**Background**

Households with hard floors and rugs want them vacuumed and washed every day while nobody is at home. We need a robot vacuum with a roller mop to work with our washing station, which charges it, empties its dust, fills it with clean water and drains the dirty water. We plan 300,000 robots a year.

**Goals**

- Pass under furniture with 105 mm of clear height, and between chair legs 400 mm apart.
- Along one side, wash to within 15 mm of a skirting board, with the mop pressed on the floor by at least 8 N.
- Cross rugs with 10 mm pile without the wet mop touching them.
- Cross 15 mm door sills, and travel at 0.3 m/s on the flat.
- Run for 45 minutes at the rated 60 W, from a 14.4 V supply.
- Hold 200 ml of dust and 90 ml of clean water.
- Stop at stairs, and at a frontal touch of no more than 5 N, wherever it lands.
- Let the owner take out main brush, mop roller and dust container without tools.

**Constraints**

- Mass at most 6 kg. Works cost at most €150 without the station.
- Hair, grit and dirty water are everyday conditions.
- It runs and charges unattended: IEC 60335-1 and 60335-2-2 apply.
- The station fixes these interfaces, in mm from the floor under the centre of the round footprint (x forward, y left, z up):
  - docking face at the rear, radius 175
  - two charging contacts, 31 x 11, at y ±50, z 73.5
  - two water ports at y ±8, z 29
  - two locating pockets, 21 x 15.5, at y ±27, z 29
  - dust port in the underside, 27 x 37, centred on x -27.5, y 45.5
  - drain in the underside at x -134, y 75

# The design

**What the floor asks of it**

I allow 5.4 kg, which weighs 53 N. The hardest moment for the drive is the sill. A 76 mm wheel that meets a 15 mm step has a lever of √(38² - 23²) = 30 mm. With about 25.5 N on each drive wheel it needs 0.77 N m. On the flat, rolling resistance of about 5 N and mop drag of about 6 N set the continuous load.

**Keeping the height down**

A laser scanner usually sits in a turret. Its head is 15.5 mm high, so on a lid at 93 mm it would reach 108.5 mm and miss the furniture limit. I put it in a well in the nose instead, looking out through a slot in the bumper. It loses the view to the rear, and the top stays at 95 mm.

**Reaching the skirting board**

A roller that always stays inside the round body would end at y -130, which leaves 46 mm unwashed beside a bumper of 176.5 mm radius. So the mop slides 55 mm to the right. Its felt end pad then runs on the skirting at y -195, and the pile starts 10 mm inside it. Drawn in, its left end reaches y 142.5, just short of the bay's end at 144.

**Balance about the axle**

The water ports are at the rear, so the tanks are too, behind the mop. That unloads the caster. The 400 g battery therefore lies between caster and main brush. At the rear it would shift the balance by about 0.4 kg x 225 mm, far more than there is to spare. Three steel plates in the nose, 154 g together, add 1.5 N at the caster. With both tanks full I estimate the centre of mass 5 mm ahead of the axle, which leaves 53 x 5 / 121.5 = 2.2 N on the caster.

**Wheels that drop and climb**

Each wheel sits on an arm that swings 30 degrees and drops 28 mm. A 0.7 mm wire spring pulls with about 11 N (0.35 N/mm x 32 mm), less than the wheel's load, so the arm rests on its upper stop and the mop keeps its share of the weight.

A brushless hub motor would be compact, but the cost aim favours a 4 W brushed motor with three spur stages. The ratio is 40/11 x 46/13 x 54/13 = 53.4, so 4,800 rpm becomes 90 rpm, or 0.36 m/s. Rated torque is 0.3 N m a wheel, 16 N of pull for both against the 11 N needed. Peak torque is 0.8 N m.

At that peak the last mesh carries 0.8 / 0.0189 = 42 N on a tooth. There I use sintered bronze on sintered steel. The first gear sees 12 N at most and stays in moulded acetal. The axle runs in a sealed ball bearing and a bronze bush.

**Brushes and air**

The main brush turns at 11,400 / 11.04 = 1,030 rpm, rated at 0.07 N m. Its deck pivots from 1 degree down to 7 up, so it follows the floor under its own weight, and a rubber bellows joins it to the bin. The side brush has three moulded stages, 54.4 to 1, and turns at 147 rpm.

The bin lies across the robot behind the brush, with the 100 W blower at its right end. In front of the filter's screen it has about 36 x 106 x 63 mm, or 240 ml. The station's suction opens a sprung door in its floor.

**A mop that presses, lifts and covers itself**

- **Slide:** an aluminium sled runs on two 4 mm steel rods. Pile drag of about 6 N and rod friction under 3 N come to 9 N at most, just over the rated 8 N; the 20 N peak covers that for the short stroke, and a harder press on the floor too. The stroke takes 1.6 s.
- **Lift:** a rack raises the carriage 15 mm. The parts it lifts are estimated at 0.5 kg, or 5 N, against 16 N.
- **Float:** the rack presses down through a spring of 0.86 N/mm, squeezed by 8.7 mm, for 7.5 N. With the carriage's weight I estimate 12 N on the floor.
- **Roller:** floor drag takes about 12 N x 0.5 x 21 mm = 0.13 N m of the motor's 0.35. The rest is for the scraper.

Lifting alone would carry a wet roller over the rug with nothing under it to catch drips. So a curved cover swings 110 degrees to lie beneath the roller, driven at 0.13 N m. Its underside is then 13 mm above the floor.

Thirty-two outlets wet the pile through a branching channel of equal paths. A stainless scraper strips it into a tray, which the second pump empties.

**Processes at 300,000 a year**

Moulds pay for themselves, so nearly every plastic piece is injection moulded, with 0.6 degrees of draft on its deep walls and slides only where an opening demands one. The exception is the roller's tube, which is sawn from extrusion.

- Chassis and bottom cover enclose the battery and are flame-retardant PC-ABS V0. The chassis has a 4 mm deck. Its wheel pivots pass through two walls in line, so they are drilled in a jig after moulding.
- The mop carriage and brush housing are glass-filled PBT, for stiffness.
- The sled is die cast: rack teeth, rod lugs and pin seats come in one piece. Its guide-pin holes are drilled and reamed.
- Axles are cold headed. The nose plates and the main board's heat spreader are stamped from galvanised steel, which is cheap and adds weight where I want it.
- The mop's spring, rods and scraper are stainless, and so are the screws in its wet part.

**What we buy**

Motors, blower, pumps, battery, filter, bearings and sensors are bought. For cost, slide, lift and cover share one motor size, both pumps are alike, and one motor pinion serves both wheels and the main brush. A 4 Ah pack gives 57.6 Wh.

**Leads and hoses that move**

Most wires run over the chassis to one main board, with slack loops at the wheel arms, brush deck and upper shell. The two mop hoses are 2 x 4 mm silicone and lie over the sled in U-loops of 17.5 and 15 mm radius. A loop rolls half the stroke, 27.5 mm, and has a moving leg of 30 mm or more, so neither hose is pulled straight.

**Building and servicing it**

Wheel arms, brush deck, side gearbox and tanks are built on the bench. Caster, tail roller, sled and mop carriage go into the chassis first, then tanks, pumps, blower, boards and sensors. Brush deck and wheel arms follow from below. The upper shell closes the top, and bumper, battery and bottom cover come next.

The owner lifts out the bin by its bail, frees the brush cover with two thumb latches, and draws the roller out to the right after pressing one latch. The battery lies behind ten screws and the side brush.

**Check against the brief**

- Height: met, 95 of 105 mm.
- Chair legs: met, 353 mm, or 372 mm with the mop out, of 400.
- Skirting: met, about 10 mm of the 15 allowed.
- Mop force: to be tested. Guide friction may hold it anywhere from 12 x 0.7 = 8.4 N to 12 x 1.7 = 20 N. The low end is why the spring presses with 7.5 N: one of 5.5 N would leave 10 x 0.7 = 7 N there and miss the 8 N. At the high end the slide needs 20 x 0.5 + 3 = 13 N, over its rated 8 N but within its 20 N peak for the short stroke. With the roller 89.5 mm behind the axle, the caster would bear (53 x 5 + 20 x 89.5) / 121.5 = 17 N and each drive wheel only 8 N, less than its spring's 11 N. The body may then rise off the arms' stops, and pulling 20 x 0.5 + 5 = 15 N with 16 N on the wheels asks for a grip of 0.9. So the carriage's guide bores need low-friction bushes, which aren't in the model yet, and driving and washing must be tested at that end too.
- Rugs: met. Sunk 10 mm and level, the cover still clears by 3 mm; tilted back, it brushes the pile but the mop does not.
- Sills: to be tested, with little to spare. Torque is 0.77 of 0.8 N m, tyre grip is unproven, and the caster wheel, of 13 mm radius, cannot roll up 15 mm, so its rounded fork and the belly, at 12 mm, must slide over. Square to the step, smooth wheels would need a grip of 30 / 23 = 1.3, and rubber gives about 1 at best. So the tyres' two rows of blocks stand in line and hook over the edge; staggered, one row would always hold it out of the other's gaps. At the full depth of 2.2 mm a square edge takes up 2.2 x (30 / 23 + 23 / 30) = 4.6 mm of the 5.3 mm gap, so the next block lands on top of the sill and bears straight down. A rounded edge gives less hold. The 0.77 N m leaves out the drag of fork and belly, which has to be worked out and met by a higher gear ratio; the speed allows up to 0.36 / 0.3 = 1.2 times. This is to be proved on a real sill, and the blocks may run louder on hard floors.
- Speed: met, 0.36 m/s for 0.3.
- Running time: met, 57 minutes at 60 W for 45. Full suction draws 10.4 A and leaves about 23.
- Dust and water: met, about 240 and 110 ml for 200 and 90. The dirty tank holds only 65 ml, so the pumps stop when it is full.
- Touch: met when pressed squarely, 3.4 N at full travel. Off-centre to be tested, as the bumper may cock on its short guides. Their friction has to be worked out first, and the tongues lengthened if it takes the touch over 5 N.
- Stairs: to be tested, with four drop sensors.
- Tool-free removal: met.
- Mass: not shown yet. The 5.4 kg is my allowance under the 6 kg; the masses of all pieces have to be added up.
- Station interfaces: met as drawn, with the face within 1 mm of radius 175, and contacts, ports, pockets and drain within 0.3 mm of their places.
- Hair, grit and water: sealed bearings and stainless parts serve this. Life to be tested.
- Standards: to be tested.
- Cost: not costed. Pieces, bought units and assembly have to be priced against the €150 before release. Brushed motors, shared units, moulded gears and steel plates serve it.

Weak spots still open: the carpet cover's outer ring may yield from 25 N on the cover, and the bin's bail from about 22 N sideways. The ring's 1.4 mm wall and the bail's 1.6 mm wire must both get thicker. The dirty hose bends to just under three diameters, and the loops rub on each other, so they need a wear run. The large moulds have upright shut-offs that the toolmaker should lean by 3 degrees; the model still has them upright.

**Two trials before release**

The mop's force and the climb over a sill rest on estimates. Both trials hold up the release, for each decides a goal of the brief.

design.py (build123d, millimetres) builds the pieces and their assembly, and ends with product, the parts list, where each made piece names the folder of its shop programs. Its other words: bodies: what moves as one, the first standing still; joins: how the copies of a body hold; joints: a tree, each at 0 in the pose drawn; stops: copies that meet at the end of a range; couples: gears, screws, belts and cables; followers: pushed along until they touch; rolls: how it runs on the floor; springs: their two ends; cables: drawn only; order: each copy with the way it comes from, and how far; show: about six seconds of the product at work; along: threaded on before the wire is fixed; bends: pressed aside as the other moves; limbs: a latch, tab or flap that bends as part of its piece; yearly: how many are made in a year; spec: the ratings, loads, sizes and flows of such a product; drives: what moves each axis. Part 1 of 5:

FILE: design.py
"""Robot vacuum with a sliding roller mop. +x is forward, +y the robot's left; the origin is on the floor under the wheel axle."""

import functools
from math import acos, atan2, cos, degrees, dist, hypot, pi, radians, sin, tan

from build123d import *


# Moulding
DRAFT = 0.6
LEAN = tan(radians(DRAFT))
FRAME = 4  # chassis
WALL = 2.9  # shells
TIGHT = 2.5  # bays and screw seats
RIB = 2.4
THIN = 1.8  # modules
PRESS, LIGHT_PRESS = 0.06, 0.03  # of a steel pin or bearing in a moulded seat, and in a reamed one
BONDED = 0.04  # play of a pin that is bonded in, or of a sintered hub that a flat drives and retaining compound keeps on
LARGE = dict(d=2.9, boss=6, pilot=2.3, clear=3.3, head=6.2)  # thread-forming screws
SMALL = dict(d=2.2, boss=4.6, pilot=1.75, clear=2.5, head=4.8)

# Body
BODY_R = 174.8  # rear wall, at its foot
SKIRT_Z = 17
SHOULDER_Z = 85.3
INNER_R = 165  # chassis rim and bottom cover, behind the bumper
REAR_R = 171.4  # chassis, inside the rear wall
SHELL_END_X = -12.5
BELLY_Z = 12
DECK_TOP = 56.5
DECK_Z = DECK_TOP - FRAME
RIM_Z = 86.5  # where the lids meet the shell
ROOF_TOP = 88.5  # of the upper shell
ROOF_Z = ROOF_TOP - WALL
SHELL_GATE = 20, 0
LID_R = 163.5
LID_TOP = 93
SEAM = (-54, 154), (-74, 0)  # end and middle of the seam between the lids
KEY_X, KEY_ARM, KEY_WIDTH, KEY_TOP = 96, 30.5, 12, 94
KEY_ANGLES = 60, 180, 300
MAGNETS = [(x, y) for x in (-30, 60) for y in (-118, 118)]
PANEL_PEGS = [(x, y) for x, side in ((-82, 110), (-132, 36)) for y in (-side, side)]
VENT_COLUMNS = (-41, 3.2), (-36, 4.6), (-29.3, 7)  # x and length
VENT_ROWS = [60.5 - 4.6 * k for k in range(9)]
COVER_SCREWS = [(125, -65.5), (137, 36), (70, -104.5), (68, 107), (65, -146), (65, 146), (-13.5, -155), (-13.5, 155), (-32, -141), (-32, 141)]
COVER_SEAT = 31.5
COVER_SEAT_TOP = COVER_SEAT + TIGHT
SHELL_SCREWS = [(-127, -105), (-127, 105), (112, -52), (112, 52), (-25, -156), (-25, 156)]
SHELL_SEAT = 64
PLATE_SCREWS = [(-12, -87.5), (-12, -64.5)]
DUST_PORT = -41, -14, 27, 64

# Docking face
PANEL_Y, PANEL_TOP, PANEL_SEAM = 71.3, 82, 62.5
WINDOW_Y = 28
CONTACT_Z, CONTACT_SIZE = 73.5, (31, 11)
CONTACT_TURN, CONTACT_T, CONTACT_TAB = 16.7, 0.5, (4, 5)
PORT_Y, PORT_Z = 8, 29
POCKET_Y, POCKET_Z = (16.5, 37.5), (21.5, 37)
PANEL_SCREWS, PANEL_TAB_Z = [(-156, -31), (-156, 31)], 78.6

# Bumper
BUMPER_R, BUMPER_LIP, BUMPER_WALL = 175.3, 176.5, 3.3
BUMPER_Z, BUMPER_LEAN, BUMPER_SHELF_Z = (22, 95), 1.8, 86.5
BUMPER_TRAVEL = 2.5
SLOT_Z, SLOT_Y = (62, 74), 149
SCANNER_ARC, SKIRT_TOP = 66, 76  # opening in the shell's rim
SIDE_WINDOW = 11, 58, 30, 64.5
STRIP_ANGLES = {"long": (-33.5, 90), "short": (-90, -57)}
STRIP_SCREWS = {"long": (-31, -10, 10, 37, 61, 86), "short": (-88, -60)}
STRIP_SCREW_R = 173.4
TONGUE_Y, TONGUE_Z, TONGUE_POST = 77.5, (28.5, 30.5), 137
END_TONGUE_X = 1, 9
BUMPER_STOPS, FLAG_GAP = (-23.2, 23.2), 1.2
BUMPER_SPRING = 112, 126  # x of its two seats
BUMPER_COIL = dict(wire=0.4, outer=5.6, active_coils=8, free_length=20, fitted_length=BUMPER_SPRING[1] - BUMPER_SPRING[0], ends="closed")

# Wheels
WHEEL_D, TREAD, TRACK = 76, 22, 232
TREAD_BLOCKS, TREAD_SPLIT = 18, 13.5
RIM_R = 31
AXLE = 0, WHEEL_D / 2
ARM_PIVOT, ARM_PIN, ARM_PIN_Y = (54, 29), 4, 97.7
ARM_PEG, SWITCH_POST = (44, 70), (61.5, 34.5)  # meet the lower stop and the drop switch's lever
ARM_DROP, PIVOT_HOLE_Y = 30, (151, 96)
WHEEL_MOTOR = 49, 62
WELL = [(-43, 100), (66, 100), (66, 138), (60, 146), (-25, 146), (-25, 130), (-43, 130)]
WELL_TOP = 78.5
CASE_Y = 128, 139.2  # floor's outer face, and the joint with the cover
SPRING_Y, SPRING_Z, SPRING_X = 135.5, 81.8, (-18.5, 51.5)
CHASSIS_GATES = [(SPRING_X[0] - 1.5, y) for y in (-SPRING_Y, SPRING_Y)]
FIRST_GEAR_GATE = 12  # its radius
WHEEL_SPRING = dict(wire=0.7, outer=6.5, active_coils=35, free_length=38, fitted_length=SPRING_X[1] - SPRING_X[0], ends="hooks")  # wound open, without initial tension; it leaves the mop its share of the weight
AXLE_D, AXLE_END, WHEEL_BEARING_Y, ARM_BOSS_R = 6, 5.5, 118, 6
MODULE, FACE = 0.7, 4
SHIFT = 0.35  # of the pinions; their wheels have the opposite
MOTOR_TEETH, WHEEL_TEETH = 11, ((40, 13), (46, 13), 54)
GEAR_PIN, PIN_FLOOR = 2, 0.8  # the pins lie shut in between two blind holes
MOTOR_SHAFT, MOTOR_FLAT, SIDE_SHAFT, SIDE_FLAT = 2.5, 2.1, 2, 1.7
WHEEL_CASE_SCREWS = [(14, 63), (57.3, 47), (42, 28), (-13.3, 18.2)]
CASTER_X, CASTER_R, CASTER_TRAIL, CASTER_WHEEL = 131.5, 24, 10, (26, 20)
CASTER_STEM_Z, CASTER_BOSS_Z = 28.1, 45
TAIL_X, TAIL_Z, TAIL_SEAT, TAIL_ROLLER = -156, 12.5, 19, (10, 17)
TAIL_SCREWS = [(-155, -18.5), (-155, 18.5)]

# Main brush
BRUSH = 40, 21.5
BRUSH_R, CORE_R, CORE_BORE = 21.5, 12, 20.8
CORE_Y = -82, 71.6
DRIVE_TIP_Y, BRUSH_TILT = 66.1, 7.8  # the brush tilts by this on its drive, and is drawn off it
END_CAP_Y, END_CAP_R = (-93.5, -85.5), 7
BRUSH_BEARING_Y = 75
STRIP_Y, STRIP_TWIST = (-80, 67), 150
BLADE_TURN, BRISTLE_TURN, BLADE_FOOT, SLOT_TOP = 40, 60, 1.1, 3.6  # the bristles follow the blade; the last two are heights over the core
BRUSH_PIVOT, BRUSH_PIN = (2, 19), 4
BRUSH_SINK, BRUSH_FLOAT = 1, 7  # degrees below and above a hard floor
BRUSH_FRAME = -4, 66, -96.5, 79.5
BRUSH_COVER_Z, BRUSH_RIM_Z, BRUSH_BOX_Z = 6, 13, 22.6
BRUSH_STOP = 68.5
BRUSH_BUFFER_Z = BRUSH_PIVOT[1] + (DECK_Z - BRUSH_PIVOT[1] - (BRUSH[0] - BRUSH_PIVOT[0]) * sin(radians(BRUSH_FLOAT))) / cos(radians(BRUSH_FLOAT))
MOUTH = 23.5, 56.5, -83, 68
THROAT = -4, 36, 29, 43  # y and z of the suction window
THROAT_X, BIN_COLLAR_X, COLLAR_ROOM, FOLD_X = 9, -4, 2.4, 2.6
BRUSH_TEETH = (50, 14), 34  # 11 : 1
BRUSH_TRAIN_ANGLE = 115
BRUSH_CASE_Y = BRUSH_FRAME[3], 90.7
BRUSH_CASE_MOUNTS = [(14, 18), (56.5, 40)]
BRUSH_CASE_SCREWS = [(5, 27), (58.3, 18), (19.5, 64)]
LATCH_X, LATCH_WELL_X, LATCH_TOP = (2, 10), (-1.3, 11.4), 24
LATCHES = (-40, -1, 20.5), (59.5, 1, 18)  # inner wall of each thumb's well, the way outward, and its length
CATCHES_Y, BRUSH_SEAM_Y = (-54, 64), -85
FELT_STRIPS_Y, FELT_PADS_Y = (-87.5, 72.5), (-72, -5, 49)

# Side brush
SIDE = 111, -112
SIDE_MOTOR = 88, -96
SIDE_MODULE, SIDE_TEETH = 0.5, (10, (40, 10), 34)  # 54.4 : 1
SIDE_CASE_Z = 46.4, 58.4
SIDE_CASE_SCREWS = [(118.5, -91), (83, -117.5)]
SIDE_HUB_Z, SLEEVE_WEB, SIDE_TURN = 14, (31, 33), 48.5
DISH_R, DISH_Z = 30, 25.5
TUFTS = [((-15, -31), -6.5, 67), ((-8, -23), 4.5, 79)]  # mouth on the sloping arm, splay and length
SIDE_KNEE, SIDE_ARM_SLOPE = (-11, SIDE_HUB_Z + 2.5), 28  # y and z where the arm bends down

# Mop
ROLLER = -89.5, 21
ROLLER_R, TUBE_D, TUBE_BORE = 21, 35, 31
ROLLER_Y = -185, 71
TUBE_LENGTH = ROLLER_Y[1] - ROLLER_Y[0] - 1.5
ROLLER_MOTOR_Y, ROLLER_MOTOR_LENGTH = 5, 72
MOP_TRAVEL, MOP_LIFT, CARPET_SWING = 55, 15, 110
MOP_PRESS, MOP_FLOAT, PILE_SQUEEZE = 2.5, 5.5, 1  # the lift goes on down against a spring, on which the carriage floats
MOP_SPRING_Z, PLUNGER_END = (28.6, 43), 27
MOP_SPRING = dict(wire=0.6, outer=5.7, active_coils=10, free_length=20.6, fitted_length=MOP_SPRING_Z[1] - MOP_SPRING_Z[0], ends="closed")  # with the carriage's weight, 12 N on the floor
CARRIAGE_X, CARRIAGE_R, CARRIAGE_Z = -54.3, 28, (9, 46)  # front wall, rear arc, foot and top
CARRIAGE_Y = -184, 76.5
GROOVES_Y = [-171 + 4.5 * k for k in range(14)]
MOP_ENDS = -195, 87.5
BADGE = -89.5, 19.5
PLATE_TOP, PLATE_MARKS = 47.5, [(-81, -174), (-62, -172)]
BAY_X, BAY_R, BAY_Z, BAY_END = -52, 29.8, 63, 144
BAY_LABEL = -89, -72, 60, 113
OUTLETS, OUTLET_X, OUTLET_Y, OUTLET_Z = 32, -79.6, (-171, 61.5), 39.4
BRANCH_WIDTH, BRANCH_STEP, BRANCH_FLOOR, FEED_X = 1.4, 2.6, 44.8, -58  # of the manifold
GUIDE_X, GUIDE_Y, GUIDE_TOP = -63.5, (-88, 28), 74  # guide pins
GUIDE_PINS, GUIDE_SEAT = [(GUIDE_X, y) for y in GUIDE_Y], 3.97
GUIDE_WAIST_Z = 33  # of the carriage's bores; the pins' ends stay in it when the mop is pressed down
NIPPLES_Y = -6, 8  # clean and dirty water
CARRIAGE_WIRES_Y, ROLLER_WIRES = 42, (-72, 61, 43)  # where the leads leave; x, end and floor of the groove for the roller's
GROMMET_HOLE = -67.4, -61.4, 33.5, 48.5  # passes a six-pole plug
SCRAPER_Z, SCRAPER_T, SCRAPER_EDGE, SCRAPER_FRONT, SCRAPER_FLANGE = 22.5, 0.8, -70, -56.6, 2.8
SCRAPER_Y, SCRAPER_SCREWS_Y = (-181.7, 70), (-166, -110, -62, -18, 18)
TRAY_X, TRAY_Y, TRAY_Z = (-68.9, -56.4), (-160, 70.5), (9, SCRAPER_Z)
TRAY_LIP, TRAY_FLOOR, GUTTER_FLOOR = 19, 11.6, 16.6
TRAY_PAD, TRAY_DIMPLE = (-157, -118), -133
TRAY_RIBS_Y = [TRAY_Y[0] + 1, *range(-116, 30, 20), TRAY_Y[1] - 1]
TRAY_CATCHES_Y, TRAY_PEGS_Y = (-130, 45), (-127, 35)
MOP_LATCH_X, LATCH_Z, LATCH_END_Y = (-64.4, -57.2), (11.15, 12.35), -170.5
LATCH_BAR = -63.5, CARRIAGE_Y[0] + 2, 11  # its tip, inner face and top
END_SOCKET, END_SOCKET_DEPTH = (-65.8, -56.6, 28, 44), 9  # x and z
RODS_X, ROD_Z, ROD_Y, ROD_D = (-56.5, -87), 72.5, (-107, 110), 4
SLED_Y, SLED_Z = (-102, 50), (66, 68.6)
PINION_TEETH, PINION_FACE, IDLER_TEETH, COVER_TEETH = 16, 3.5, 14, 50
PINION_R = MODULE * PINION_TEETH / 2
LIFT_MOTOR = -71.6, -36.5, 73  # face of the gearbox
LIFT_RACK_Y, LIFT_RACK_BACK, LIFT_RACK_FACE = -31.6, -61, 4.6
SLED_WINDOW_X = LIFT_RACK_BACK + 0.2  # its front wall bears the lift rack and the guide fin
GUIDE_FIN_Y, GUIDE_FIN_TOP, GUIDE_FIN_WIDTH = -25, 70, (6.8, 4)  # its widths at root and tip
SLIDE_MOTOR, SLIDE_RACK_X = (-100, 0, 75.2), (-96.5, -91.5)
COVER_MOTOR = -63.2, 70.5, 36.2
MOTOR_SEAL = 3.3, 1.9  # its radius and length
CLAMP_SPAN = 20
CARPET_ARC, CARPET_R, RING_Y = (110, 205), (21.6, 23), (71.4, 76.3)
COVER_LUG, LUG_R = (80, 88), (18.6, 20.8)  # on the ring gear; it runs between two stops
OUTER_RING_ARC, OUTER_RING_Y, CARPET_END_Y = (0, 211), (-188.6, -183), -185.4
CAP_SCREWS = [(-61, 17), (-75, 39)]
CATCH = -115.4, 63

# Air and water
BIN_BAY = -49.3, -7.3, -97.3, 97.3
BIN_FLOOR = 17.5
BIN = -48.6, -8, -35, 96.5
BIN_Z = 18.5, 84
BIN_RIBS_X, BIN_RIBS_Y = (-40, -17), (-22, 38, 84)
BIN_LATCHES, BIN_LATCH_Z = ((BIN[1], 62, 1), (BIN[0], 10, -1)), 72.5  # on the front and the rear wall
BAIL_X, BAIL_Y, BAIL_Z, BAIL_D, BAIL_BEND = (-38, -16), (-28.2, 89.7), 86.8, 1.6, 2.5
BIN_MAGNET, BIN_MAGNET_D, BIN_MAGNET_T = (-17, 80), 8, 3
BIN_SENSOR = BIN_BAY[1] + 2.2 - LEAN * (76 - DECK_Z), BIN_MAGNET[1], 77
FLAP_Z = 27.8, 45, 50  # foot, hinge and top of the inlet's flap
DOOR, DOOR_HINGE, DOOR_Z, DOOR_SWING = (-35.8, -15.2, 29.8, 61.2), (-38.4, 16.2), (16, 17.4), 40
DOOR_BEARINGS_Y, DOOR_SPRING_Y, DOOR_SPRING_TIPS = (29.5, 61.5), (31.4, 35.8), ((-44, 18.4), (-27, 15.9))
FILTER_Y, FILTER_Z, GASKET = (-31, -12), (20.3, 81.1), (4, 3)
BLOWER = -28.3, 50
BLOWER_Y, BLOWER_SADDLES = (-91, -40), (-77, -48)
BLOWER_SCREWS = [(0, -88), (0, -44)]
BLOWER_LIP_R, BLOWER_LIP_T, BLOWER_LIP_Y = (10.5, 15.5, 17.5), 1.1, BIN[2] + 1.3  # radii of its bore, crest and rim
TANK_R, TANK_FRONT, TANK_TOP, TANK_FLOOR = 166, -123, 67, {"clean": 19, "dirty": 24}
TANKS, TANK_BACK, TANK_VENTS = {"clean": (22, -97), "dirty": (26, 97)}, -159.5, {"clean": (-140, -55), "dirty": (-140, 66)}  # 110 and 65 ml
LEVEL_SENSORS = (-145 + LEAN * (TANK_TOP - 27), 15, 27), (-152, TANKS["dirty"][0] + LEAN * (TANK_TOP - 57), 57)  # tell when the clean tank is empty and the dirty one full
VALVE_RING, PORT_VALVE_DEPTH, PORT_NIPPLE = (7.5, 9.8, 1.5), 7.4, 18.5  # bore, outside and length; depths under the docking face
TANK_WALL = 1.8
TANK_SCREWS = {"clean": [(-116, -101), (-116, -24)], "dirty": [(-116, 24), (-116, 101)]}
TANK_NIPPLES = {"clean": [(-136, -18), (-139, 10)], "dirty": [(-134, 34), (-148, 32)]}
PUMP_X, PUMP_Y, PUMP_Z, PUMP_EARS = -111, 65, 64, 28
PUMP_NIPPLE = 5, 28, 14  # where a hose ends, from the middle of the pump's foot
HOSE_D, HOSE_FENCE_Y = 4, (20, 92)
CLEAN_LOOP, DIRTY_LOOP = dict(x=-98.5, z=83.2, r=17.5, leg=30), dict(x=-86, z=78.8, r=15, leg=38)  # of the mop's hoses: place of the fixed leg, bend, and moving leg with the mop out
DRAIN, DRAIN_Z, DRAIN_PORT = (-139, 75), 13.5, (-134, 75)

# Electrics
BATTERY = 71, 102.5, -75, 75
BATTERY_Z, BATTERY_ROOF = (15.5, 51.5), 54
BATTERY_PLUG = 80, 94, 22, 28
COMPUTER, COMPUTER_Z, COMPUTER_SCREWS = (7, 33, -34, 18), 59.5, [(20, -30), (20, 14)]
SINK, SINK_Z, FINS = (0, 40, -36, 26), (64.2, 69.2, 84), 7
SINK_SCREWS = [(x, y) for x in (SINK[0] + 3.5, SINK[1] - 3.5) for y in (-28, 18)]
BOARD = 47, 105, -77, 89
BOARD_Z = 62.5
SPREADER, SPREADER_T, SPREADER_HOLE = (45.5, 106, -78.5, 77), 3, 5.2
BOARD_PADS = [(75, 61), (72, -53)]
BOARD_SCREWS = [(x, y) for x in (BOARD[0] + 4.5, BOARD[1] - 4.5) for y in (BOARD[2] + 4.5, 6, BOARD[3] - 18)]
PLUGS = {  # x, y and turn of each socket on the main board
    "left wheel": (58, 84, 0), "left switch": (70.5, 84, 0), "charge": (81, 82, 0), "thermistor": (88.2, 84, 90), "battery": (96.5, 82, 180),
    "brush": (51.5, 62, 90), "roller": (51.5, 54, 90), "cover": (51.5, 42, 90), "left pump": (51.5, 30, 90), "dock": (51.5, 21.5, 90),
    "speaker": (51.5, -2, 90), "slide": (51.5, -13, 90), "lift": (51.5, -29, 90), "right pump": (51.5, -41, 90), "blower": (53.5, -56, 90),
    "right wheel": (63.5, -72, 0), "right switch": (75, -72, 0), "wall": (83, -72, 0), "side": (92, -72, 0),
    "left outer drop": (101, 62, 90), "left bumper": (101, 54, 90), "left inner drop": (101, 46, 90), "camera": (101, 37, 90), "scanner": (101, 27.5, 90),
    "right inner drop": (101, -39, 90), "carpet": (101, -47, 90), "right bumper": (101, -55, 90), "right outer drop": (101, -63, 90), "keys": (60, 14, 90),
    "levels": (92.5, -33.5, 0), "bin": (92.5, -39.5, 0)}
KEY_BOARD = 50, 120, -22, 22
KEY_BOARD_Z = 79.4
KEY_BOARD_SCREWS = [(66, -17), (66, 17), (115, 0)]
TOUCH_R = 6.2
KEY_SWITCHES, KEY_PLUG = ((56, -14), (56, 14)), (54.5, 0)
NOSE = 106.5, 41, 36  # rear wall, half width and floor of the scanner's well
LIDAR_X, LIDAR_Z = 131, 50
WEIGHTS, WEIGHT_T, WEIGHT_SCREWS = 3, 3, [(118, -31), (118, 31)]
WEIGHT_HOLES = (3.3, WEIGHT_SCREWS), (5.6, [(LIDAR_X - 16, 0)]), (12, [(CASTER_X, 0)])
LIDAR_SCREWS = [(LIDAR_X - 16, 0), (LIDAR_X + 6, -24), (LIDAR_X + 6, 24)]
CAMERA_X, CAMERA_Z, CAMERA_FOOT = 161, 51, 43.5
CAMERA_SCREWS = [(147, -31), (147, 31)]
DROP_ANGLES, DROP_R, DROP_Z = (-60.5, -17.3, 17.3, 60.5), 157.5, 26
CARPET_SENSOR, CARPET_SENSOR_Z = (124, -50), 18
WALL_SENSOR_ANGLE, WALL_SENSOR_Z = -80, 46
WALL_SENSOR_SCREW = 52, -153
BARRIER_X = 124.9
SPEAKER = 22, -58
DROP_SWITCH, DROP_SWITCH_Z, DROP_LEVER = (72.8, 122), 36.6, (-7.6, 7.5)  # middle between its screws, and from there to the hinge of its lever
LOOM_Z = 83.3
WIRE_HOLES = [(84, -126), (84, 126), (137, -56), (137, 56)]
BATTERY_HOLE = 78, 95, 91.5, 101.5  # passes the battery lead's plugs


# Sketches


def rect(x0, x1, y0, y1, r=0):
    with BuildSketch() as sketch:
        with Locations(((x0 + x1) / 2, (y0 + y1) / 2)):
            RectangleRounded(abs(x1 - x0), abs(y1 - y0), r) if r else Rectangle(abs(x1 - x0), abs(y1 - y0))
    return sketch.sketch


def disc(d, *centres):
    with BuildSketch() as sketch:
        with Locations(*(centres or [(0, 0)])):
            Circle(d / 2)
    return sketch.sketch


def slot(a, b, width):
    with BuildSketch() as sketch:
        with Locations(((a[0] + b[0]) / 2, (a[1] + b[1]) / 2)):
            SlotCenterToCenter(dist(a, b), width, heading(a, b))
    return sketch.sketch


def outline(*points):
    """A closed outline. (x, y, r) is a rounded corner; (mx, my, x, y) is reached on an arc through (mx, my)."""
    ends = [p[2:] if len(p) == 4 else p[:2] for p in points]
    with BuildSketch() as sketch:
        add(Face(Wire([Edge.make_three_point_arc(start, point[:2], end) if len(point) == 4 else Edge.make_line(start, end) for start, point, end in zip([ends[-1], *ends], points, ends)])))
        for point in points:
            if len(point) == 3:
                fillet(sketch.vertices().sort_by_distance((*point[:2], 0))[0], point[2])
    return sketch.sketch


def hull(*circles):
    """The band round circles (x, y, r) that are given anticlockwise."""
    ways = [heading(a, b) - degrees(acos((a[2] - b[2]) / dist(a[:2], b[:2]))) for a, b in zip(circles, circles[1:] + circles[:1])]
    points = []
    for (*centre, r), come, go in zip(circles, ways[-1:] + ways, ways):
        points += [polar(r, come, centre), polar(r, come + (go - come) % 360 / 2, centre) + polar(r, go, centre)]
    return outline(*points)


def flatted(d, across, play=-0.04):
    """The bore of a gear on a shaft with a flat."""
    return disc(d + play) & rect(-d, across - d / 2 + play / 2, -d, d)


def sector(inner, outer, start, end, centre=(0, 0)):
    middle = (start + end) / 2
    return outline(polar(outer, start, centre), polar(outer, middle, centre) + polar(outer, end, centre),
                   polar(inner, end, centre), polar(inner, middle, centre) + polar(inner, start, centre))


def grown(sketch, by):
    return Sketch([Face(sketch.face().outer_wire().offset_2d(by, Kind.INTERSECTION))]) if by else sketch


def u_notch(centre, r, foot=0):
    """Open downward, to take something round."""
    return outline((centre[0] + r + 0.02 * (centre[1] - foot), foot), polar(r, 1, centre), polar(r, 90, centre) + polar(r, 179, centre), (centre[0] - r - 0.02 * (centre[1] - foot), foot))


def frame(sketch, wall):
    return grown(sketch, wall) - sketch


def handed(points, side):
    return [(p[0], side * p[1], *p[2:]) for p in points]


def polar(r, angle, centre=(0, 0)):
    return centre[0] + r * cos(radians(angle)), centre[1] + r * sin(radians(angle))


def heading(a, b):
    return degrees(atan2(b[1] - a[1], b[0] - a[0]))


def meeting(a, to_a, b, to_b):
    """The point at these distances from a and b, to the left of the way from a to b."""
    apart = dist(a, b)
    return polar(to_a, heading(a, b) + degrees(acos((to_a**2 + apart**2 - to_b**2) / (2 * to_a * apart))), a)


def swung(point, angle, centre):
    return polar(dist(centre, point), heading(centre, point) + angle, centre)


# Features. An outline along z is drawn in (x, y), along y in (x, z), along x in (y, z).


def drawn(sketch, start, end, along="z", draft=DRAFT):
    """Extrudes with draft: true to size at start, and narrowing toward end."""
    plane, way = {"x": (Plane.YZ, 1), "y": (Plane.XZ, -1), "z": (Plane.XY, 1)}[along]
    solids = []
    for face in sketch.faces():
        solid = Solid.extrude(face, (0, 0, way * (end - start)))
        if draft:
            sides = [f for f in solid.faces() if abs(f.normal_at().Z) < 0.5]
            solid = solid.draft(sides, Plane((0, 0, 0), z_dir=(0, 0, way * (end - start))), draft)
        solids.append(plane.offset(way * start).location * solid)
    return Part(solids)


def pad(sketch, root, tip, along="z", draft=DRAFT):
    add(drawn(sketch, root, tip, along, draft))


def pocket(sketch, mouth, floor, along="z", draft=DRAFT):
    add(drawn(sketch, mouth, floor, along, draft), mode=Mode.SUBTRACT)


def cut(*solids):
    add(list(solids), mode=Mode.SUBTRACT)


def trim(solid):
    add(solid, mode=Mode.INTERSECT)


def holes(d, points, start, end, along="z"):
    pocket(disc(d, *points), start, end, along, draft=0)


def bosses(points, root, tip, screw, along="z", deep=None):
    """Screw bosses, cored down to their root."""
    pad(disc(screw["boss"] + 2 * LEAN * abs(tip - root), *points), root, tip, along)
    pocket(disc(screw["pilot"], *points), tip, root if deep is None else tip + (deep if root > tip else -deep), along)


def seat(d, centre, floor, mouth, along="z"):
    """Grips a bearing or bush over its first 3 mm; the rest is its lead-in."""
    grip = floor + (2.9 if mouth > floor else -2.9)
    holes(d - PRESS, [centre], floor, grip, along)
    pocket(disc(d + 0.3, centre), grip, mouth, along, -1)


def snap_arm(foot, root, catch, way, barb=0.75):
    """An upright arm on the rectangle foot. It leans toward its barb, which is cored from below and has a lead-in."""
    x0, x1, y0, y1 = foot
    with BuildPart() as arm:
        for levels in (((root, 0), (catch, 0)), ((catch, barb), (catch + 0.6, barb), (catch + 2.6, -0.2))):
            for z, reach in levels:
                lean = LEAN * (z - root)
                shift = lean + reach / 2
                with BuildSketch(Plane.XY.offset(z)):
                    with Locations(((x0 + x1) / 2 + way[0] * shift, (y0 + y1) / 2 + way[1] * shift)):
                        Rectangle(x1 - x0 + (reach if way[0] else -2 * lean), y1 - y0 + (reach if way[1] else -2 * lean))
            loft(ruled=True)
    return arm.part


def turned(*points):
    """Revolves an (r, z) outline about z."""
    return Solid.revolve(Plane.XZ.location * outline(*points).face(), 360, Axis.Z)


def place(point, up=(0, 0, 1), toward=None):
    return Location(Plane(point, z_dir=up, x_dir=toward or ((0, 1, 0) if up[0] else (1, 0, 0))))


def across(point, y, side=1, angle=0):
    """A round piece on the axis through (x, z), pointing along y."""
    return place((point[0], y, point[1]), (0, side, 0), (cos(radians(angle)), 0, sin(radians(angle))))


def upright(point, z, angle=0):
    return Location((*point, z), angle)


def hanging(point, z, angle=0):
    return place((*point, z), (0, 0, -1), (*polar(1, angle), 0))


# Gears


@functools.cache
def teeth(count, shift=0, module=MODULE):
    """Involute teeth of 20 degrees, with backlash; one tooth lies on +x."""
    pitch, pressure = module * count / 2, radians(20)
    base, root, tip = pitch * cos(pressure), pitch - module * (1.25 - shift), pitch + module * (1 + shift - max(shift, 0) / 2)
    on_pitch = (pi / 2 + 2 * shift * tan(pressure) - 0.1) / count + tan(pressure) - pressure
    half = lambda r: degrees(on_pitch - tan(acos(min(base / r, 1))) + acos(min(base / r, 1)))
    foot = base if base > root + 0.1 else root
    mid, points = (foot + tip) / 2, []
    for k in range(count):
        at = lambda r, side: polar(r, 360 * k / count + side * half(r))
        points += [at(root, -1), *[at(foot, -1)] * (foot > root), at(mid, -1) + at(tip, -1), at(tip, 1), at(mid, 1) + at(foot, 1), *[at(root, 1)] * (foot > root)]
    return outline(*points)


def rack(first, count, back):
    """Teeth toward +y on the pitch line y = 0; a gap lies at x = 0, and first counts pitches from there."""
    step, flank = pi * MODULE, tan(radians(20))
    tip, root = step / 4 - MODULE * (flank + 0.05), step / 4 + MODULE * (1.25 * flank - 0.05)
    points = [(step * (k + 0.5) + dx, MODULE * high) for k in range(first, first + count) for dx, high in ((-root, -1.25), (-tip, 1), (tip, 1), (root, -1.25))]
    return outline(*points, (points[-1][0], -back), (points[0][0], -back))


def centres(a, b, module=MODULE):
    return module * (a + b) / 2


def meshed(axes, pairs, angle=0):
    """The angle of each gear of a train, from the motor on, at which its teeth fall into the next one's; angle is that of the last."""
    angles = [angle]
    for a, b, (driver, driven) in zip(axes[::-1], axes[-2::-1], pairs[::-1]):
        way = heading(a, b)
        angles.append(way + 180 - (0.5 - (way - angles[-1]) * driven / 360 % 1) * 360 / driver)
    return angles[::-1]


WHEEL_PAIRS = (MOTOR_TEETH, WHEEL_TEETH[0][0]), (WHEEL_TEETH[0][1], WHEEL_TEETH[1][0]), (WHEEL_TEETH[1][1], WHEEL_TEETH[2])
SECOND_GEAR = polar(centres(*WHEEL_PAIRS[2]), 8, AXLE)
FIRST_GEAR = meeting(SECOND_GEAR, centres(*WHEEL_PAIRS[1]), WHEEL_MOTOR, centres(*WHEEL_PAIRS[0]))
WHEEL_TRAIN = WHEEL_MOTOR, FIRST_GEAR, SECOND_GEAR, AXLE
WHEEL_MOTOR_TURN = heading(WHEEL_MOTOR, FIRST_GEAR) + 90
WHEEL_MOTOR_SCREWS = [polar(r, WHEEL_MOTOR_TURN, WHEEL_MOTOR) for r in (-8, 8)]

BRUSH_PAIRS = (MOTOR_TEETH, BRUSH_TEETH[0][0]), (BRUSH_TEETH[0][1], BRUSH_TEETH[1])
BRUSH_GEAR = polar(centres(*BRUSH_PAIRS[1]), BRUSH_TRAIN_ANGLE, BRUSH)
BRUSH_MOTOR = polar(centres(*BRUSH_PAIRS[0]), BRUSH_TRAIN_ANGLE, BRUSH_GEAR)
BRUSH_TRAIN = BRUSH_MOTOR, BRUSH_GEAR, BRUSH
BRUSH_MOTOR_SCREWS = [polar(r, BRUSH_TRAIN_ANGLE + 90, BRUSH_MOTOR) for r in (-8, 8)]

SIDE_PAIRS = (SIDE_TEETH[0], SIDE_TEETH[1][0]), SIDE_TEETH[1][::-1], (SIDE_TEETH[1][1], SIDE_TEETH[2])
SIDE_SECOND = polar(centres(*SIDE_PAIRS[2], SIDE_MODULE), 150, SIDE)
SIDE_FIRST = meeting(SIDE_MOTOR, centres(*SIDE_PAIRS[0], SIDE_MODULE), SIDE_SECOND, centres(*SIDE_PAIRS[1], SIDE_MODULE))
SIDE_TRAIN = SIDE_MOTOR, SIDE_FIRST, SIDE_SECOND, SIDE
SIDE_MOTOR_TURN = heading(SIDE_MOTOR, SIDE_FIRST) + 90
SIDE_MOTOR_SCREWS = [polar(r, SIDE_MOTOR_TURN, SIDE_MOTOR) for r in (-8.5, 8.5)]
SIDE_LAYERS = [SIDE_CASE_Z[0] + 2 + 3.2 * k for k in range(3)]

COVER_PAIRS = (PINION_TEETH, IDLER_TEETH), (IDLER_TEETH, COVER_TEETH)
IDLER = meeting(COVER_MOTOR[::2], centres(*COVER_PAIRS[0]), ROLLER, centres(*COVER_PAIRS[1]))
COVER_TRAIN = COVER_MOTOR[::2], IDLER, ROLLER
ROLLER_MOTOR_SCREWS = [polar(r, 90, ROLLER) for r in (-8.5, 8.5)]

LIFT_CLAMP = [(LIFT_MOTOR[0] + side * CLAMP_SPAN / 2, LIFT_MOTOR[1] - 13) for side in (-1, 1)]
SLIDE_CLAMP = [(SLIDE_MOTOR[0] - 11, SLIDE_MOTOR[1] + side * CLAMP_SPAN / 2) for side in (-1, 1)]
ROD_CLAMPS = [(sum(RODS_X) / 2, y) for y in (ROD_Y[0] + 1.5, ROD_Y[1] - 1.5)]
PUMP_SCREWS = [(PUMP_X, side * PUMP_Y + ear) for side in (-1, 1) for ear in (-PUMP_EARS, PUMP_EARS)]
BARRIER_SCREWS = [(BARRIER_X, side * (TONGUE_Y + 10)) for side in (-1, 1)]
KEY_SCREWS = [polar(17, angle, (KEY_X, 0)) for angle in KEY_ANGLES]
MICROPHONES = [polar(KEY_ARM - 0.5, angle, (KEY_X, 0)) for angle in KEY_ANGLES]
TOUCH_PADS = [polar(TOUCH_R, angle, (KEY_X, 0)) for angle in range(0, 360, 90)]
SCRAPER_SCREWS = [(-62, y) for y in SCRAPER_SCREWS_Y]
SWITCH_SCREWS = [(DROP_SWITCH[0], side * DROP_SWITCH[1] + dy) for side in (1, -1) for dy in (-4.75, 4.75)]
LIFT_RACK_SCREW = LIFT_RACK_BACK - 2.4, LIFT_RACK_Y
TRAY_PEGS = [(-62, y) for y in TRAY_PEGS_Y]
SCRAPER_HOLES = (SMALL["clear"], SCRAPER_SCREWS + TRAY_PEGS), (5, GUIDE_PINS), (6.5, [(GUIDE_X, NIPPLES_Y[1]), LIFT_RACK_SCREW])


# Chassis and covers


@functools.cache
def above_rear_belly(t):
    z = BELLY_Z + t
    return turned((0, z), (146, z), (160, z + 1.8, 180, z + 7.5), (180, 100), (0, 100))


@functools.cache
def above_belly(t):
    """All that lies over the underside, raised by t: it sweeps up toward the bumper and is dished round the side brush."""
    z = BELLY_Z + t
    with BuildPart() as room:
        add(above_rear_belly(t))
        trim(drawn(outline((-190, 0), (20 - 2 * t, 0), (220 - 2 * t, 100), (-190, 100)), -190, 190, "y", 0))
        add(turned((0, z), (115, z), (141, z + 3.2, 180, z + 18), (180, 100), (0, 100)))
        cut(Pos(*SIDE) * turned((0, 0), (DISH_R + 6 + t, 0), (DISH_R + t, DISH_Z + t, 3 + t), (0, DISH_Z + t)))
    return room.part


def bay_section(t):
    """The mop bay, across the robot."""
    centre, r = (ROLLER[0], BAY_Z - BAY_R), BAY_R + t
    foot = polar(r, 179, centre)
    return outline((BAY_X + t + LEAN * BAY_Z, 0), (BAY_X + t, BAY_Z + t), polar(r, 90, centre), polar(r, 135, centre) + foot, (foot[0] - 0.6, 0))


def well_outline(side, t):
    """Grown by t, less toward the bin and the brush."""
    return grown(outline(*handed(WELL, side)), t) & rect(-60, 80, side * (WELL[0][1] - max(t - FRAME + TIGHT, 0) - (0 if t else 1)), side * 170)


def well_room(side, t):
    with BuildPart() as room:
        pad(well_outline(side, t), 10, WELL_TOP + min(t, TIGHT))
        pocket(outline((-62, 39 + 1.4 * min(t, TIGHT)), (-12, 89 + 1.4 * min(t, TIGHT)), (-62, 95)), side * 90, side * 160, "y", 0)  # lets the exhaust pass
    return room.part


def chassis_outline():
    stops = [Rot(0, 0, angle) * rect(160, 169, -1.8, 1.8) for angle in BUMPER_STOPS]  # a hard knock lands on these
    return disc(2 * INNER_R) + (disc(2 * REAR_R) & rect(-180, BAY_X + TIGHT + 0.7, -180, 180)) + stops


def side_case_outline(t=0):
    return hull((*SIDE, 11.5 - t), (*SIDE_FIRST, 12.9 - t), (*SIDE_MOTOR, 13.5 - t), (*SIDE_SECOND, 14.5 - t))


def drop_sensor_outline(angle, t=0):
    return Rot(0, 0, angle) * rect(DROP_R - 4.5 - t, DROP_R + 4.5 + t, -8 - t, 8 + t, 0.8 + t)


def motor_cradle(root, axis, front=1.5):
    """Seat of an N20 gear motor whose face lies on x = 0, with the shaft toward +x."""
    with BuildPart() as seat:
        pad(rect(-19, 0.7 + front, -8.3, 8.3), root, axis - 2.8)
        pocket(rect(-20, 0.15, -6.15, 6.15), axis - 2.7, axis - 5, draft=0)
        pad(rect(-10.6, -9.15, 5.45, 6.3) + rect(-10.6, -9.15, -6.3, -5.45), axis - 5, axis - 2.8, draft=0)  # behind the gearbox
        if axis - 5 > root + 1:
            pocket(rect(-9, -1.5, -6.15, 6.15) + rect(-17, -10.6, -6.15, 6.15), axis - 2.7, root - 1)
    return seat.part


def rear_floor():
    with BuildPart() as floor:
        pad(rect(-178, -100, -178, 178) + rect(-101, BAY_X + 1, 140, 178), 0, 30, draft=0)
        cut(above_rear_belly(WALL + 0.4))
        for start, end in ((107.4, 115.5), (134, 148), (206, 226)):
            pad(sector(REAR_R - FRAME - 0.6, 178, start, end), 10, SHELL_SEAT - 2)  # rim
    return floor.part


def mop_bay(t):
    return drawn(bay_section(t), -178, 178, "y", 0) - drawn(rect(-93 + t, -40, BAY_END + t, 190), 70, -1)


def nose_outline(t=0):
    return rect(NOSE[0] - t, 185, -NOSE[1] - t, NOSE[1] + t, 3 + t)


def chassis_envelope():
    """The chassis as seen from above: deck, wheel wells, mop bay, rear floor, and the seats that stand on them."""
    with BuildPart() as upper:
        pad(rect(BAY_X - 1, 178, -178, 178), 0, DECK_TOP)
        add([rear_floor(), mop_bay(TIGHT), well_room(-1, FRAME), well_room(1, FRAME)])
        with BuildPart():
            bosses(SLIDE_CLAMP, 52, SLIDE_MOTOR[2] + 5, SMALL, deep=18.5)
            add(Pos(*SLIDE_MOTOR[:2]) * motor_cradle(44, SLIDE_MOTOR[2]))
            bosses(PUMP_SCREWS, 52, PUMP_Z, SMALL, deep=6)
            bosses(TANK_SCREWS["clean"] + TANK_SCREWS["dirty"], 45, TANK_TOP, LARGE, deep=14)
            pad(grown(rect(*BIN_BAY, 2), 2.2), DECK_Z + 1, BIN_Z[1] - 3)
            pad(rect(BIN_BAY[0] - 2.2, BIN_BAY[0] + 1, *HOSE_FENCE_Y), DECK_Z + 1, BIN_Z[1])  # keeps the hoses' loops out of the bay while the bin is out
        with BuildPart(mode=Mode.SUBTRACT):
            pad(grown(rect(*BIN_BAY, 2), 0.3), BIN_Z[1], BIN_FLOOR)
            pad(nose_outline(), DECK_TOP + 1, NOSE[2] + FRAME)
    return upper.part

def under_chassis():
    """The room under the chassis, between its ribs."""
    x0, x1, y0, y1 = BATTERY
    with BuildPart() as ribs:
        pad(disc(356) - disc(2 * INNER_R - 2 * FRAME - 1) - rect(48.6, 62.4, -180, 180), DECK_Z + 1, 10)  # the rim; beside the wheels' pivots the wells' walls take its place
        for side in (-1, 1):
            pad(well_outline(side, FRAME - 0.2), DECK_Z + 1, 10)
            for x in (16, 32, 48):
                pad(rect(x - RIB / 2, x + RIB / 2, side * 148, side * 170), DECK_Z + 1, 10)
        for y, start, end in ((63.5, x1 + 2, 160), (90, 99, 145), (103, 99, 145), (116, 86, 145)):
            pad(rect(start, end, y - RIB / 2, y + RIB / 2), DECK_Z + 1, 10)
        for x, start in ((99, 77), (113, 90)):
            pad(rect(x - RIB / 2, x + RIB / 2, start, 135), DECK_Z + 1, 10)
        for side in (-1, 1):
            pad(rect(BUMPER_SPRING[0] - 2, BUMPER_SPRING[0] + 5, side * TONGUE_Y - 5.5, side * TONGUE_Y + 5.5), DECK_Z + 1, 26)
            pocket(rect(BUMPER_SPRING[0] - 0.07, BUMPER_SPRING[0] + 6, side * TONGUE_Y - 3.3, side * TONGUE_Y + 3.3), 25, DECK_Z + 2)
        pad(rect(x0 - 3, x1 + FRAME + 0.6, y0 - FRAME - 0.6, y1 + FRAME + 0.6, 3), DECK_Z + 1, 10)
        for start, end in ((27, 138), (222, 333)):
            pad(sector(CASTER_R + 1.4, CASTER_R + 4.8, start, end, (CASTER_X, 0)), NOSE[2] + 1, 10)
        pocket(disc(2 * CASTER_R + 3.2, (CASTER_X, 0)), 10, NOSE[2] + 2)
        pocket(rect(x0 - 0.9, x1 + 0.9, y0 - 0.9, y1 + 0.9, 1), 10, DECK_Z + 2)
        trim(above_belly(WALL + 0.1))
    with BuildPart() as room:
        pad(rect(BAY_X + 2.85, 178, -178, 178) & disc(350), 0, DECK_Z)
        pocket(rect(BAY_X + 2, BIN_BAY[1] + TIGHT, -99.2, 99.2), DECK_TOP + 1, BIN_FLOOR - TIGHT)
        pocket(nose_outline(WALL + 0.6), DECK_TOP + 1, NOSE[2])
        cut(ribs.part)
        pad(rect(x0 - 0.3, x1 + 0.3, y0 - 0.3, y1 + 0.3, 0.5), DECK_Z, BATTERY_ROOF)
        add([mop_bay(0), well_room(-1, 0), well_room(1, 0)])
    return room.part


def chassis_openings():
    x0, x1, y0, y1 = BIN_BAY
    with BuildPart() as openings:
        pad(disc(10.8, *COVER_SCREWS) + [slot(p, (p[0] + 8, p[1] * 1.01), 10.8) for p in COVER_SCREWS[2:6]], 10, COVER_SEAT_TOP)
        pad(rect(x1 - 2, x1 + 3.8, THROAT[0] - 5.2, THROAT[1] + 5.2), BIN_Z[1], THROAT[2] - 4)
        for x, y, way in BIN_LATCHES:
            pad(rect(x, x + 3.6 * way, y - 7, y + 7), BIN_Z[1], BIN_LATCH_Z - 4)
        pad(rect(x0 + 0.3, -34, y0 - 3.8, y0 + 2), BIN_Z[1], 62)  # exhaust
        pad(rect(-35, -24, y0 - 3.8, y0 + 2), BIN_Z[1], 73)
        pad(rect(x1 - 2, x1 + 3.8, BLOWER_SADDLES[0] + 3, BLOWER_SADDLES[1] - 3), BIN_Z[1], 66)  # a part of it blows over the heat sink
        pad(rect(*DUST_PORT, 2), 10, BIN_FLOOR + 0.1)
        pad(rect(2, 44, 32, 97.3, 3) + rect(20, 54, 77, 97.3, 3), DECK_TOP + 0.1, DECK_Z - 0.1)  # brush motor
        pad(grown(side_case_outline(), 0.9) + disc(27, SIDE), DECK_TOP + 1, 10)
        pad(rect(GUIDE_X - 4.8, GUIDE_X + 4.8, GUIDE_Y[0] - 6, CARRIAGE_WIRES_Y + MOP_TRAVEL + 5.5, 3), BAY_Z + 3, BAY_Z - 1, draft=0)
        pad(Rot(0, 0, WALL_SENSOR_ANGLE) * rect(155, 170, -17.6, 17.6), DECK_TOP + 1, WALL_SENSOR_Z)
        pad(rect(-47, -31, -175, -150) + rect(-47, -38, -151, -136), 10, DECK_TOP + 1)  # way of the air to the vent
        pad(disc(3, SPEAKER, *[polar(r, a, SPEAKER) for r, step in ((5.5, 60), (11, 30)) for a in range(0, 360, step)]), DECK_TOP, DECK_Z)
        for angle in DROP_ANGLES:
            pad(Rot(0, 0, angle) * rect(150, 170, -10.2, 10.2), 10, 34)
        for side in (-1, 1):
            pad(rect(SPRING_X[0] - 0.1, 58, side * SPRING_Y - 4.6, side * SPRING_Y + 4.6), WELL_TOP + 4, DECK_TOP)  # spring
            pad(rect(63, 72, side * (DROP_SWITCH[1] - 10.5), side * (DROP_SWITCH[1] + 10.6)), 10, DECK_Z)
            pad(rect(61, 72, side * 108, side * 156), 10, COVER_SEAT_TOP)
            pad(rect(30, 44, side * 100.9, side * 108), WELL_TOP + TIGHT + 1, WELL_TOP - 1, draft=0)  # motor lead
            pad(rect(130, 160, side * TONGUE_Y - 6.6, side * TONGUE_Y + 6.6), 10, TONGUE_Z[1] + 0.2)
            pad(rect(END_TONGUE_X[0] - BUMPER_TRAVEL - 0.8, END_TONGUE_X[1] + 0.8, side * 158, side * 170), 10, TONGUE_Z[1] + 0.2)
            pad(rect(BARRIER_X - 3.3, BARRIER_X + 3.3, side * TONGUE_Y - 6.3, side * TONGUE_Y + 6.3), DECK_TOP + 1, DECK_Z - 1, draft=0)
        pad(rect(BATTERY_PLUG[0] - 1, BATTERY_PLUG[1] + 1, BATTERY[3], BATTERY[3] + 6), 10, BATTERY_PLUG[3] + 2)
        pad(u_notch(BRUSH_PIVOT, BRUSH_PIN / 2 + 0.15, 8), -97, -101.5, "y", 0)  # the pivot plate closes it
        pad(rect(*BAY_LABEL, 2), BAY_Z - 1, BAY_Z + 0.3, draft=0)
        pad(disc(9, *WIRE_HOLES) + rect(*BATTERY_HOLE, 3), DECK_TOP + 1, DECK_Z - 1)
        pad(rect(TAIL_X - 10.4, TAIL_X + 10.4, -13.6, 13.6, 4), 22, 10)
        pad(drain_outline(19.8), 22, 10)
    return openings.part


def chassis_fittings():
    """Bosses, posts and seats."""
    x0, x1, *_ = BIN_BAY
    floor, seat_z, (stop_x, stop_z) = NOSE[2] + FRAME, COVER_SEAT_TOP, swung(ARM_PEG, ARM_DROP, ARM_PIVOT)
    with BuildPart() as fittings:
        pad(disc(6.4, *COVER_SCREWS[2:], COVER_SCREWS[0]), DECK_Z + 1, seat_z)
        pad(disc(6.2, COVER_SCREWS[1]), NOSE[2] + 1, seat_z)
        pad(disc(6.2, COVER_SCREWS[1]), NOSE[2] + 1, NOSE[2] + 8)
        for y in BLOWER_SADDLES:
            add(drawn(rect(x0 - 0.5, x1 + 0.5, y - 1.1, y + 1.1), BIN_FLOOR - 1, BLOWER[1] - 8) - drawn(disc(41.2, BLOWER), y - 2, y + 2, "y", 0))
        pad(disc(6.6, *BLOWER_SCREWS), DECK_TOP - 1, BIN_Z[1] - 3)
        pad(disc(4.8, *PLATE_SCREWS), BIN_FLOOR - 1, BIN_FLOOR + 4.5)
        pad(disc(4.8, *BOARD_SCREWS), DECK_TOP - 1, BOARD_Z)
        pad(disc(4.8, *SIDE_CASE_SCREWS, *BARRIER_SCREWS, WALL_SENSOR_SCREW), DECK_Z + 1, DECK_Z - 2.5)
        pad(disc(5, *SWITCH_SCREWS), DECK_Z + 1, DROP_SWITCH_Z + 3.2)
        pad(disc(4.8, *COMPUTER_SCREWS), DECK_TOP - 1, COMPUTER_Z)
        pad(disc(5, *SINK_SCREWS), DECK_TOP - 1, SINK_Z[0])
        pad(disc(7, (CARPET_SENSOR[0] - 3, CARPET_SENSOR[1] + 1)) - disc(3, (CARPET_SENSOR[0] - 3, CARPET_SENSOR[1] + 1)), DECK_Z + 1, CARPET_SENSOR_Z + 9)  # the floor sensors are stuck under these
        for angle in DROP_ANGLES:
            for aside in (-5, 5):
                pad(Rot(0, 0, angle) * rect(DROP_R - 3.5, INNER_R - 2, aside - 1.5, aside + 1.5), DECK_Z + 1 if abs(angle) > 30 or aside * angle > 0 else NOSE[2] + 1, DROP_Z + 7)
        for y in BIN_RIBS_Y:  # these hold the bin against its two seals
            pad(rect(x0 - 1, BIN[0] + LEAN * (BIN_Z[1] - BIN_FLOOR) - 0.1, y - 1, y + 1), BIN_FLOOR - 1, BIN_Z[1] - 8)
        for x in BIN_RIBS_X:
            pad(rect(x - 1, x + 1, BIN[3] - LEAN * (BIN_Z[1] - BIN_FLOOR) + 0.1, BIN_BAY[3] + 0.3), BIN_FLOOR - 1, BIN_Z[1] - 8)
        pad(disc(39.5, SPEAKER) - disc(36.2, SPEAKER), DECK_TOP, DECK_TOP + 3, draft=0)
        pad(disc(4.9, *LIDAR_SCREWS), floor - 1, LIDAR_Z)
        pad(disc(6, *WEIGHT_SCREWS), NOSE[2] + 1, NOSE[2] - 4)
        pad(disc(4.8, *CAMERA_SCREWS), floor - 1, CAMERA_FOOT)
        pad(disc(8.4, (CASTER_X, 0)), floor - 1, CASTER_BOSS_Z)
        for side in (-1, 1):
            pad(rect(SPRING_X[0] - 3, SPRING_X[0] + 0.04, side * SPRING_Y - 1.6, side * SPRING_Y + 1.6, 0.6), WELL_TOP + 1, ROOF_Z - 0.3)  # takes the spring's hook
            pad(rect(-30.5, -27.5, side * 139.6, side * 142.4), DECK_Z + 1, seat_z)  # ties a boss to the well
            pad(rect(-1.2, 1.2, side * 141.6, side * 146.5), WELL_TOP + 1, AXLE[1] + ARM_BOSS_R)  # upper stop of the arm
            pad(rect(stop_x - 5.8, stop_x - 2.8, side * 142.5, side * 146.5), WELL_TOP + 1, stop_z - 2.5)  # and its lower one
            pad(disc(5.6, (TONGUE_POST, side * TONGUE_Y)), DECK_Z + 1, TONGUE_Z[0])
            pad(slot((TONGUE_POST, side * TONGUE_Y), (TONGUE_POST + 3.6, side * (TONGUE_Y + 2)), 3.6), DECK_Z + 1, TONGUE_Z[1] + 0.6)  # ties the post to the rim
        for inner, way in ((SLED_Y[0], -1), (SLED_Y[1] + MOP_TRAVEL, 1)):
            for rod in RODS_X:
                block = drawn(rect(rod - 4, rod + 4, inner, inner + way * 7), BAY_Z + 1, ROD_Z + ROD_D / 2)
                block -= drawn(Rot(0, 0, 180) * u_notch((-rod, -ROD_Z), ROD_D / 2 + 0.03, -80), inner - way, inner + way * 5.3, "y", 0)
                add(block - drawn(rect(rod - 1.9, rod + 1.9, inner + way * 1.6, inner + way * 5.2), ROD_Z, BAY_Z + TIGHT))
        pad(disc(6.2, *ROD_CLAMPS), BAY_Z + 1, ROD_Z + ROD_D / 2)
        for point in SHELL_SCREWS:
            add(drawn(disc(11, point), shell_post_root(point), SHELL_SEAT + 2) & above_rear_belly(1))
        for x, y in SHELL_SCREWS[:2]:
            pad(rect(x + 4.2, x + 6.6, y - 3.6, y + 3.6), BELLY_Z + 2, 43)
        pad(disc(9.4, *TAIL_SCREWS), BELLY_Z + 2.6, TAIL_SEAT)
    return fittings.part


def shell_post_root(point):
    return BELLY_Z + 2 if point[0] < BAY_X else DECK_TOP - 1


def chassis_holes():
    floor, seat_z = NOSE[2] + FRAME, COVER_SEAT_TOP
    with BuildPart() as cores:
        for screw, points, mouth, end in ((LARGE, COVER_SCREWS[2:] + COVER_SCREWS[:1], seat_z, DECK_Z), (LARGE, COVER_SCREWS[1:2], seat_z, NOSE[2] + 6.5),
                                          (LARGE, BLOWER_SCREWS, BIN_Z[1] - 3, DECK_TOP), (LARGE, ROD_CLAMPS, ROD_Z + ROD_D / 2, BAY_Z + 2),
                                          (SMALL, SWITCH_SCREWS, DROP_SWITCH_Z + 3.2, DECK_Z), (SMALL, COMPUTER_SCREWS, COMPUTER_Z, DECK_Z + 1.3), (SMALL, SINK_SCREWS, SINK_Z[0], DECK_TOP),
                                          (SMALL, PLATE_SCREWS, BIN_FLOOR - TIGHT, BIN_FLOOR + 5), (SMALL, BOARD_SCREWS, BOARD_Z, DECK_TOP),
                                          (SMALL, SIDE_CASE_SCREWS + BARRIER_SCREWS + [WALL_SENSOR_SCREW], DECK_TOP, DECK_Z - 3.5), (SMALL, LIDAR_SCREWS, LIDAR_Z, floor),
                                          (SMALL, CAMERA_SCREWS, CAMERA_FOOT, floor - 2), (LARGE, WEIGHT_SCREWS, floor, NOSE[2] - 4)):
            pad(disc(screw["pilot"], *points), mouth, end)
        pad(disc(4.1, (CASTER_X, 0)), NOSE[2], CASTER_BOSS_Z, draft=-0.5)
        pad(disc(2.6, *[(TONGUE_POST, side * TONGUE_Y) for side in (-1, 1)]), TONGUE_Z[0], DECK_Z)
        for point in SHELL_SCREWS:
            pad(disc(6.4, point), SHELL_SEAT, BELLY_Z - 2.5, draft=-DRAFT)
        pad(disc(6.2, *TAIL_SCREWS), BELLY_Z, TAIL_SEAT - 2)
        pad(disc(LARGE["clear"], *SHELL_SCREWS), SHELL_SEAT, SHELL_SEAT + 2, draft=0)
        pad(disc(LARGE["clear"], *TAIL_SCREWS), TAIL_SEAT - 2, TAIL_SEAT, draft=0)
    return cores.part


def pivot_holes():
    """Drilled from outside, through the wheel wells: x and z, side and size."""
    return [(ARM_PIVOT, side, ARM_PIN - LIGHT_PRESS) for side in (-1, 1)] + [(BRUSH_PIVOT, 1, BRUSH_PIN + 0.2)]


def make_chassis(drilled=True):
    with BuildPart() as chassis:
        add(chassis_envelope())
        trim(drawn(chassis_outline(), 8, 100))
        cut(under_chassis())
        trim(above_rear_belly(0))
        cut(chassis_openings())
        add(chassis_fittings())
        cut(chassis_holes())
        for pivot, side, d in pivot_holes() if drilled else ():
            holes(d, [pivot], side * PIVOT_HOLE_Y[0], side * PIVOT_HOLE_Y[1], "y")
    return chassis.part


def brush_opening():
    x0, x1, *_ = BRUSH_FRAME
    return rect(x0 - 1, 45, -101, 101) + rect(x0, x1 + 1.5, -97.6, 97.6)


def pivot_plate_outline(t=0):
    return rect(-16.5 - t, BRUSH_FRAME[0] - 1 + t, -99.8 - t, -57 + t, 2)


def cover_fittings():
    """What stands on the inside of the bottom cover."""
    with BuildPart() as fittings:
        pad(disc(10, *COVER_SCREWS), 10, COVER_SEAT_TOP)
        for angle in DROP_ANGLES:
            pad(drop_sensor_outline(angle, 1.7), 10, 29)
        pad(disc(17.6, CARPET_SENSOR), 10, 24)
        for side in (-1, 1):
            pad(rect(TONGUE_POST + 4, TONGUE_POST + 6, side * TONGUE_Y - 5, side * TONGUE_Y + 5), 10, TONGUE_Z[0] - 0.2)
            pad(rect(END_TONGUE_X[0] - 1, END_TONGUE_X[1] - 1, side * 159.5, side * 161.5), 10, TONGUE_Z[0] - 0.2)
        for y in (-60, -20, 20, 60):
            pad(rect(BATTERY[0] + 2, BATTERY[1] - 2, y - 0.8, y + 0.8), BELLY_Z + 1, BATTERY_Z[0], draft=0)
        trim(above_belly(1))
    return fittings.part


def make_bottom_cover():
    plan = (disc(2 * INNER_R) + (disc(2 * REAR_R) & rect(-60, SHELL_END_X - 3, -180, 180))) & rect(BAY_X + TIGHT + 1.1, 170, -180, 180)
    dropped_arm = arm_outline().rotate(Axis((*ARM_PIVOT, 0), (0, 0, 1)), ARM_DROP + 2)
    with BuildPart() as cover:
        add(above_belly(0))
        cut(above_belly(WALL))
        trim(drawn(plan, 30, 5) + drawn(plan, 30, 40, draft=0))
        with BuildPart(mode=Mode.SUBTRACT):
            pad(brush_opening() + pivot_plate_outline(0.2) + rect(-16.7, 0, -101, -96) + rect(*DUST_PORT, 2), BELLY_Z, BELLY_Z + WALL + 0.5)
            pad(disc(2 * CASTER_R + 3, (CASTER_X, 0)) + disc(27, SIDE), 10, 35)
            pad(rect(70.5, 102, -55.5, 55.5, 3), BELLY_Z - 1, BELLY_Z + 0.3, draft=0)  # rating label
            pad(rect(-20.5, -4, -30.5, 0.5), BELLY_Z - 1, BELLY_Z + 1.3, draft=30)  # for a finger behind the brush cover
            for side in (-1, 1):
                pad(outline(*handed([(-43, 100), (45, 100), (45, 146, 2), (-25, 146, 2), (-25, 130), (-43, 130)], side)), 10, 30)
                pad(dropped_arm, side * 127, side * 141.5, "y", 0)  # clears the gear case
        add(cover_fittings())
        with BuildPart(mode=Mode.SUBTRACT):
            pad(disc(13, CARPET_SENSOR), 10, 30)
            pad(disc(14.35, CARPET_SENSOR), 24, CARPET_SENSOR_Z)
            for angle in DROP_ANGLES:
                pad(drop_sensor_outline(angle, -0.6), 10, DROP_Z + 1)
                pad(drop_sensor_outline(angle, 0.1), 29, DROP_Z, draft=0)
            pad(disc(6.7, *COVER_SCREWS), 10, COVER_SEAT)
            pad(disc(LARGE["clear"], *COVER_SCREWS), COVER_SEAT - 1, COVER_SEAT_TOP + 1, draft=0)
            pad(disc(6.4, SWITCH_POST), COVER_SCREWS[3][1] - 6, COVER_SCREWS[3][1] + 6, "y", 0)  # clears the left arm's post
    return cover.part
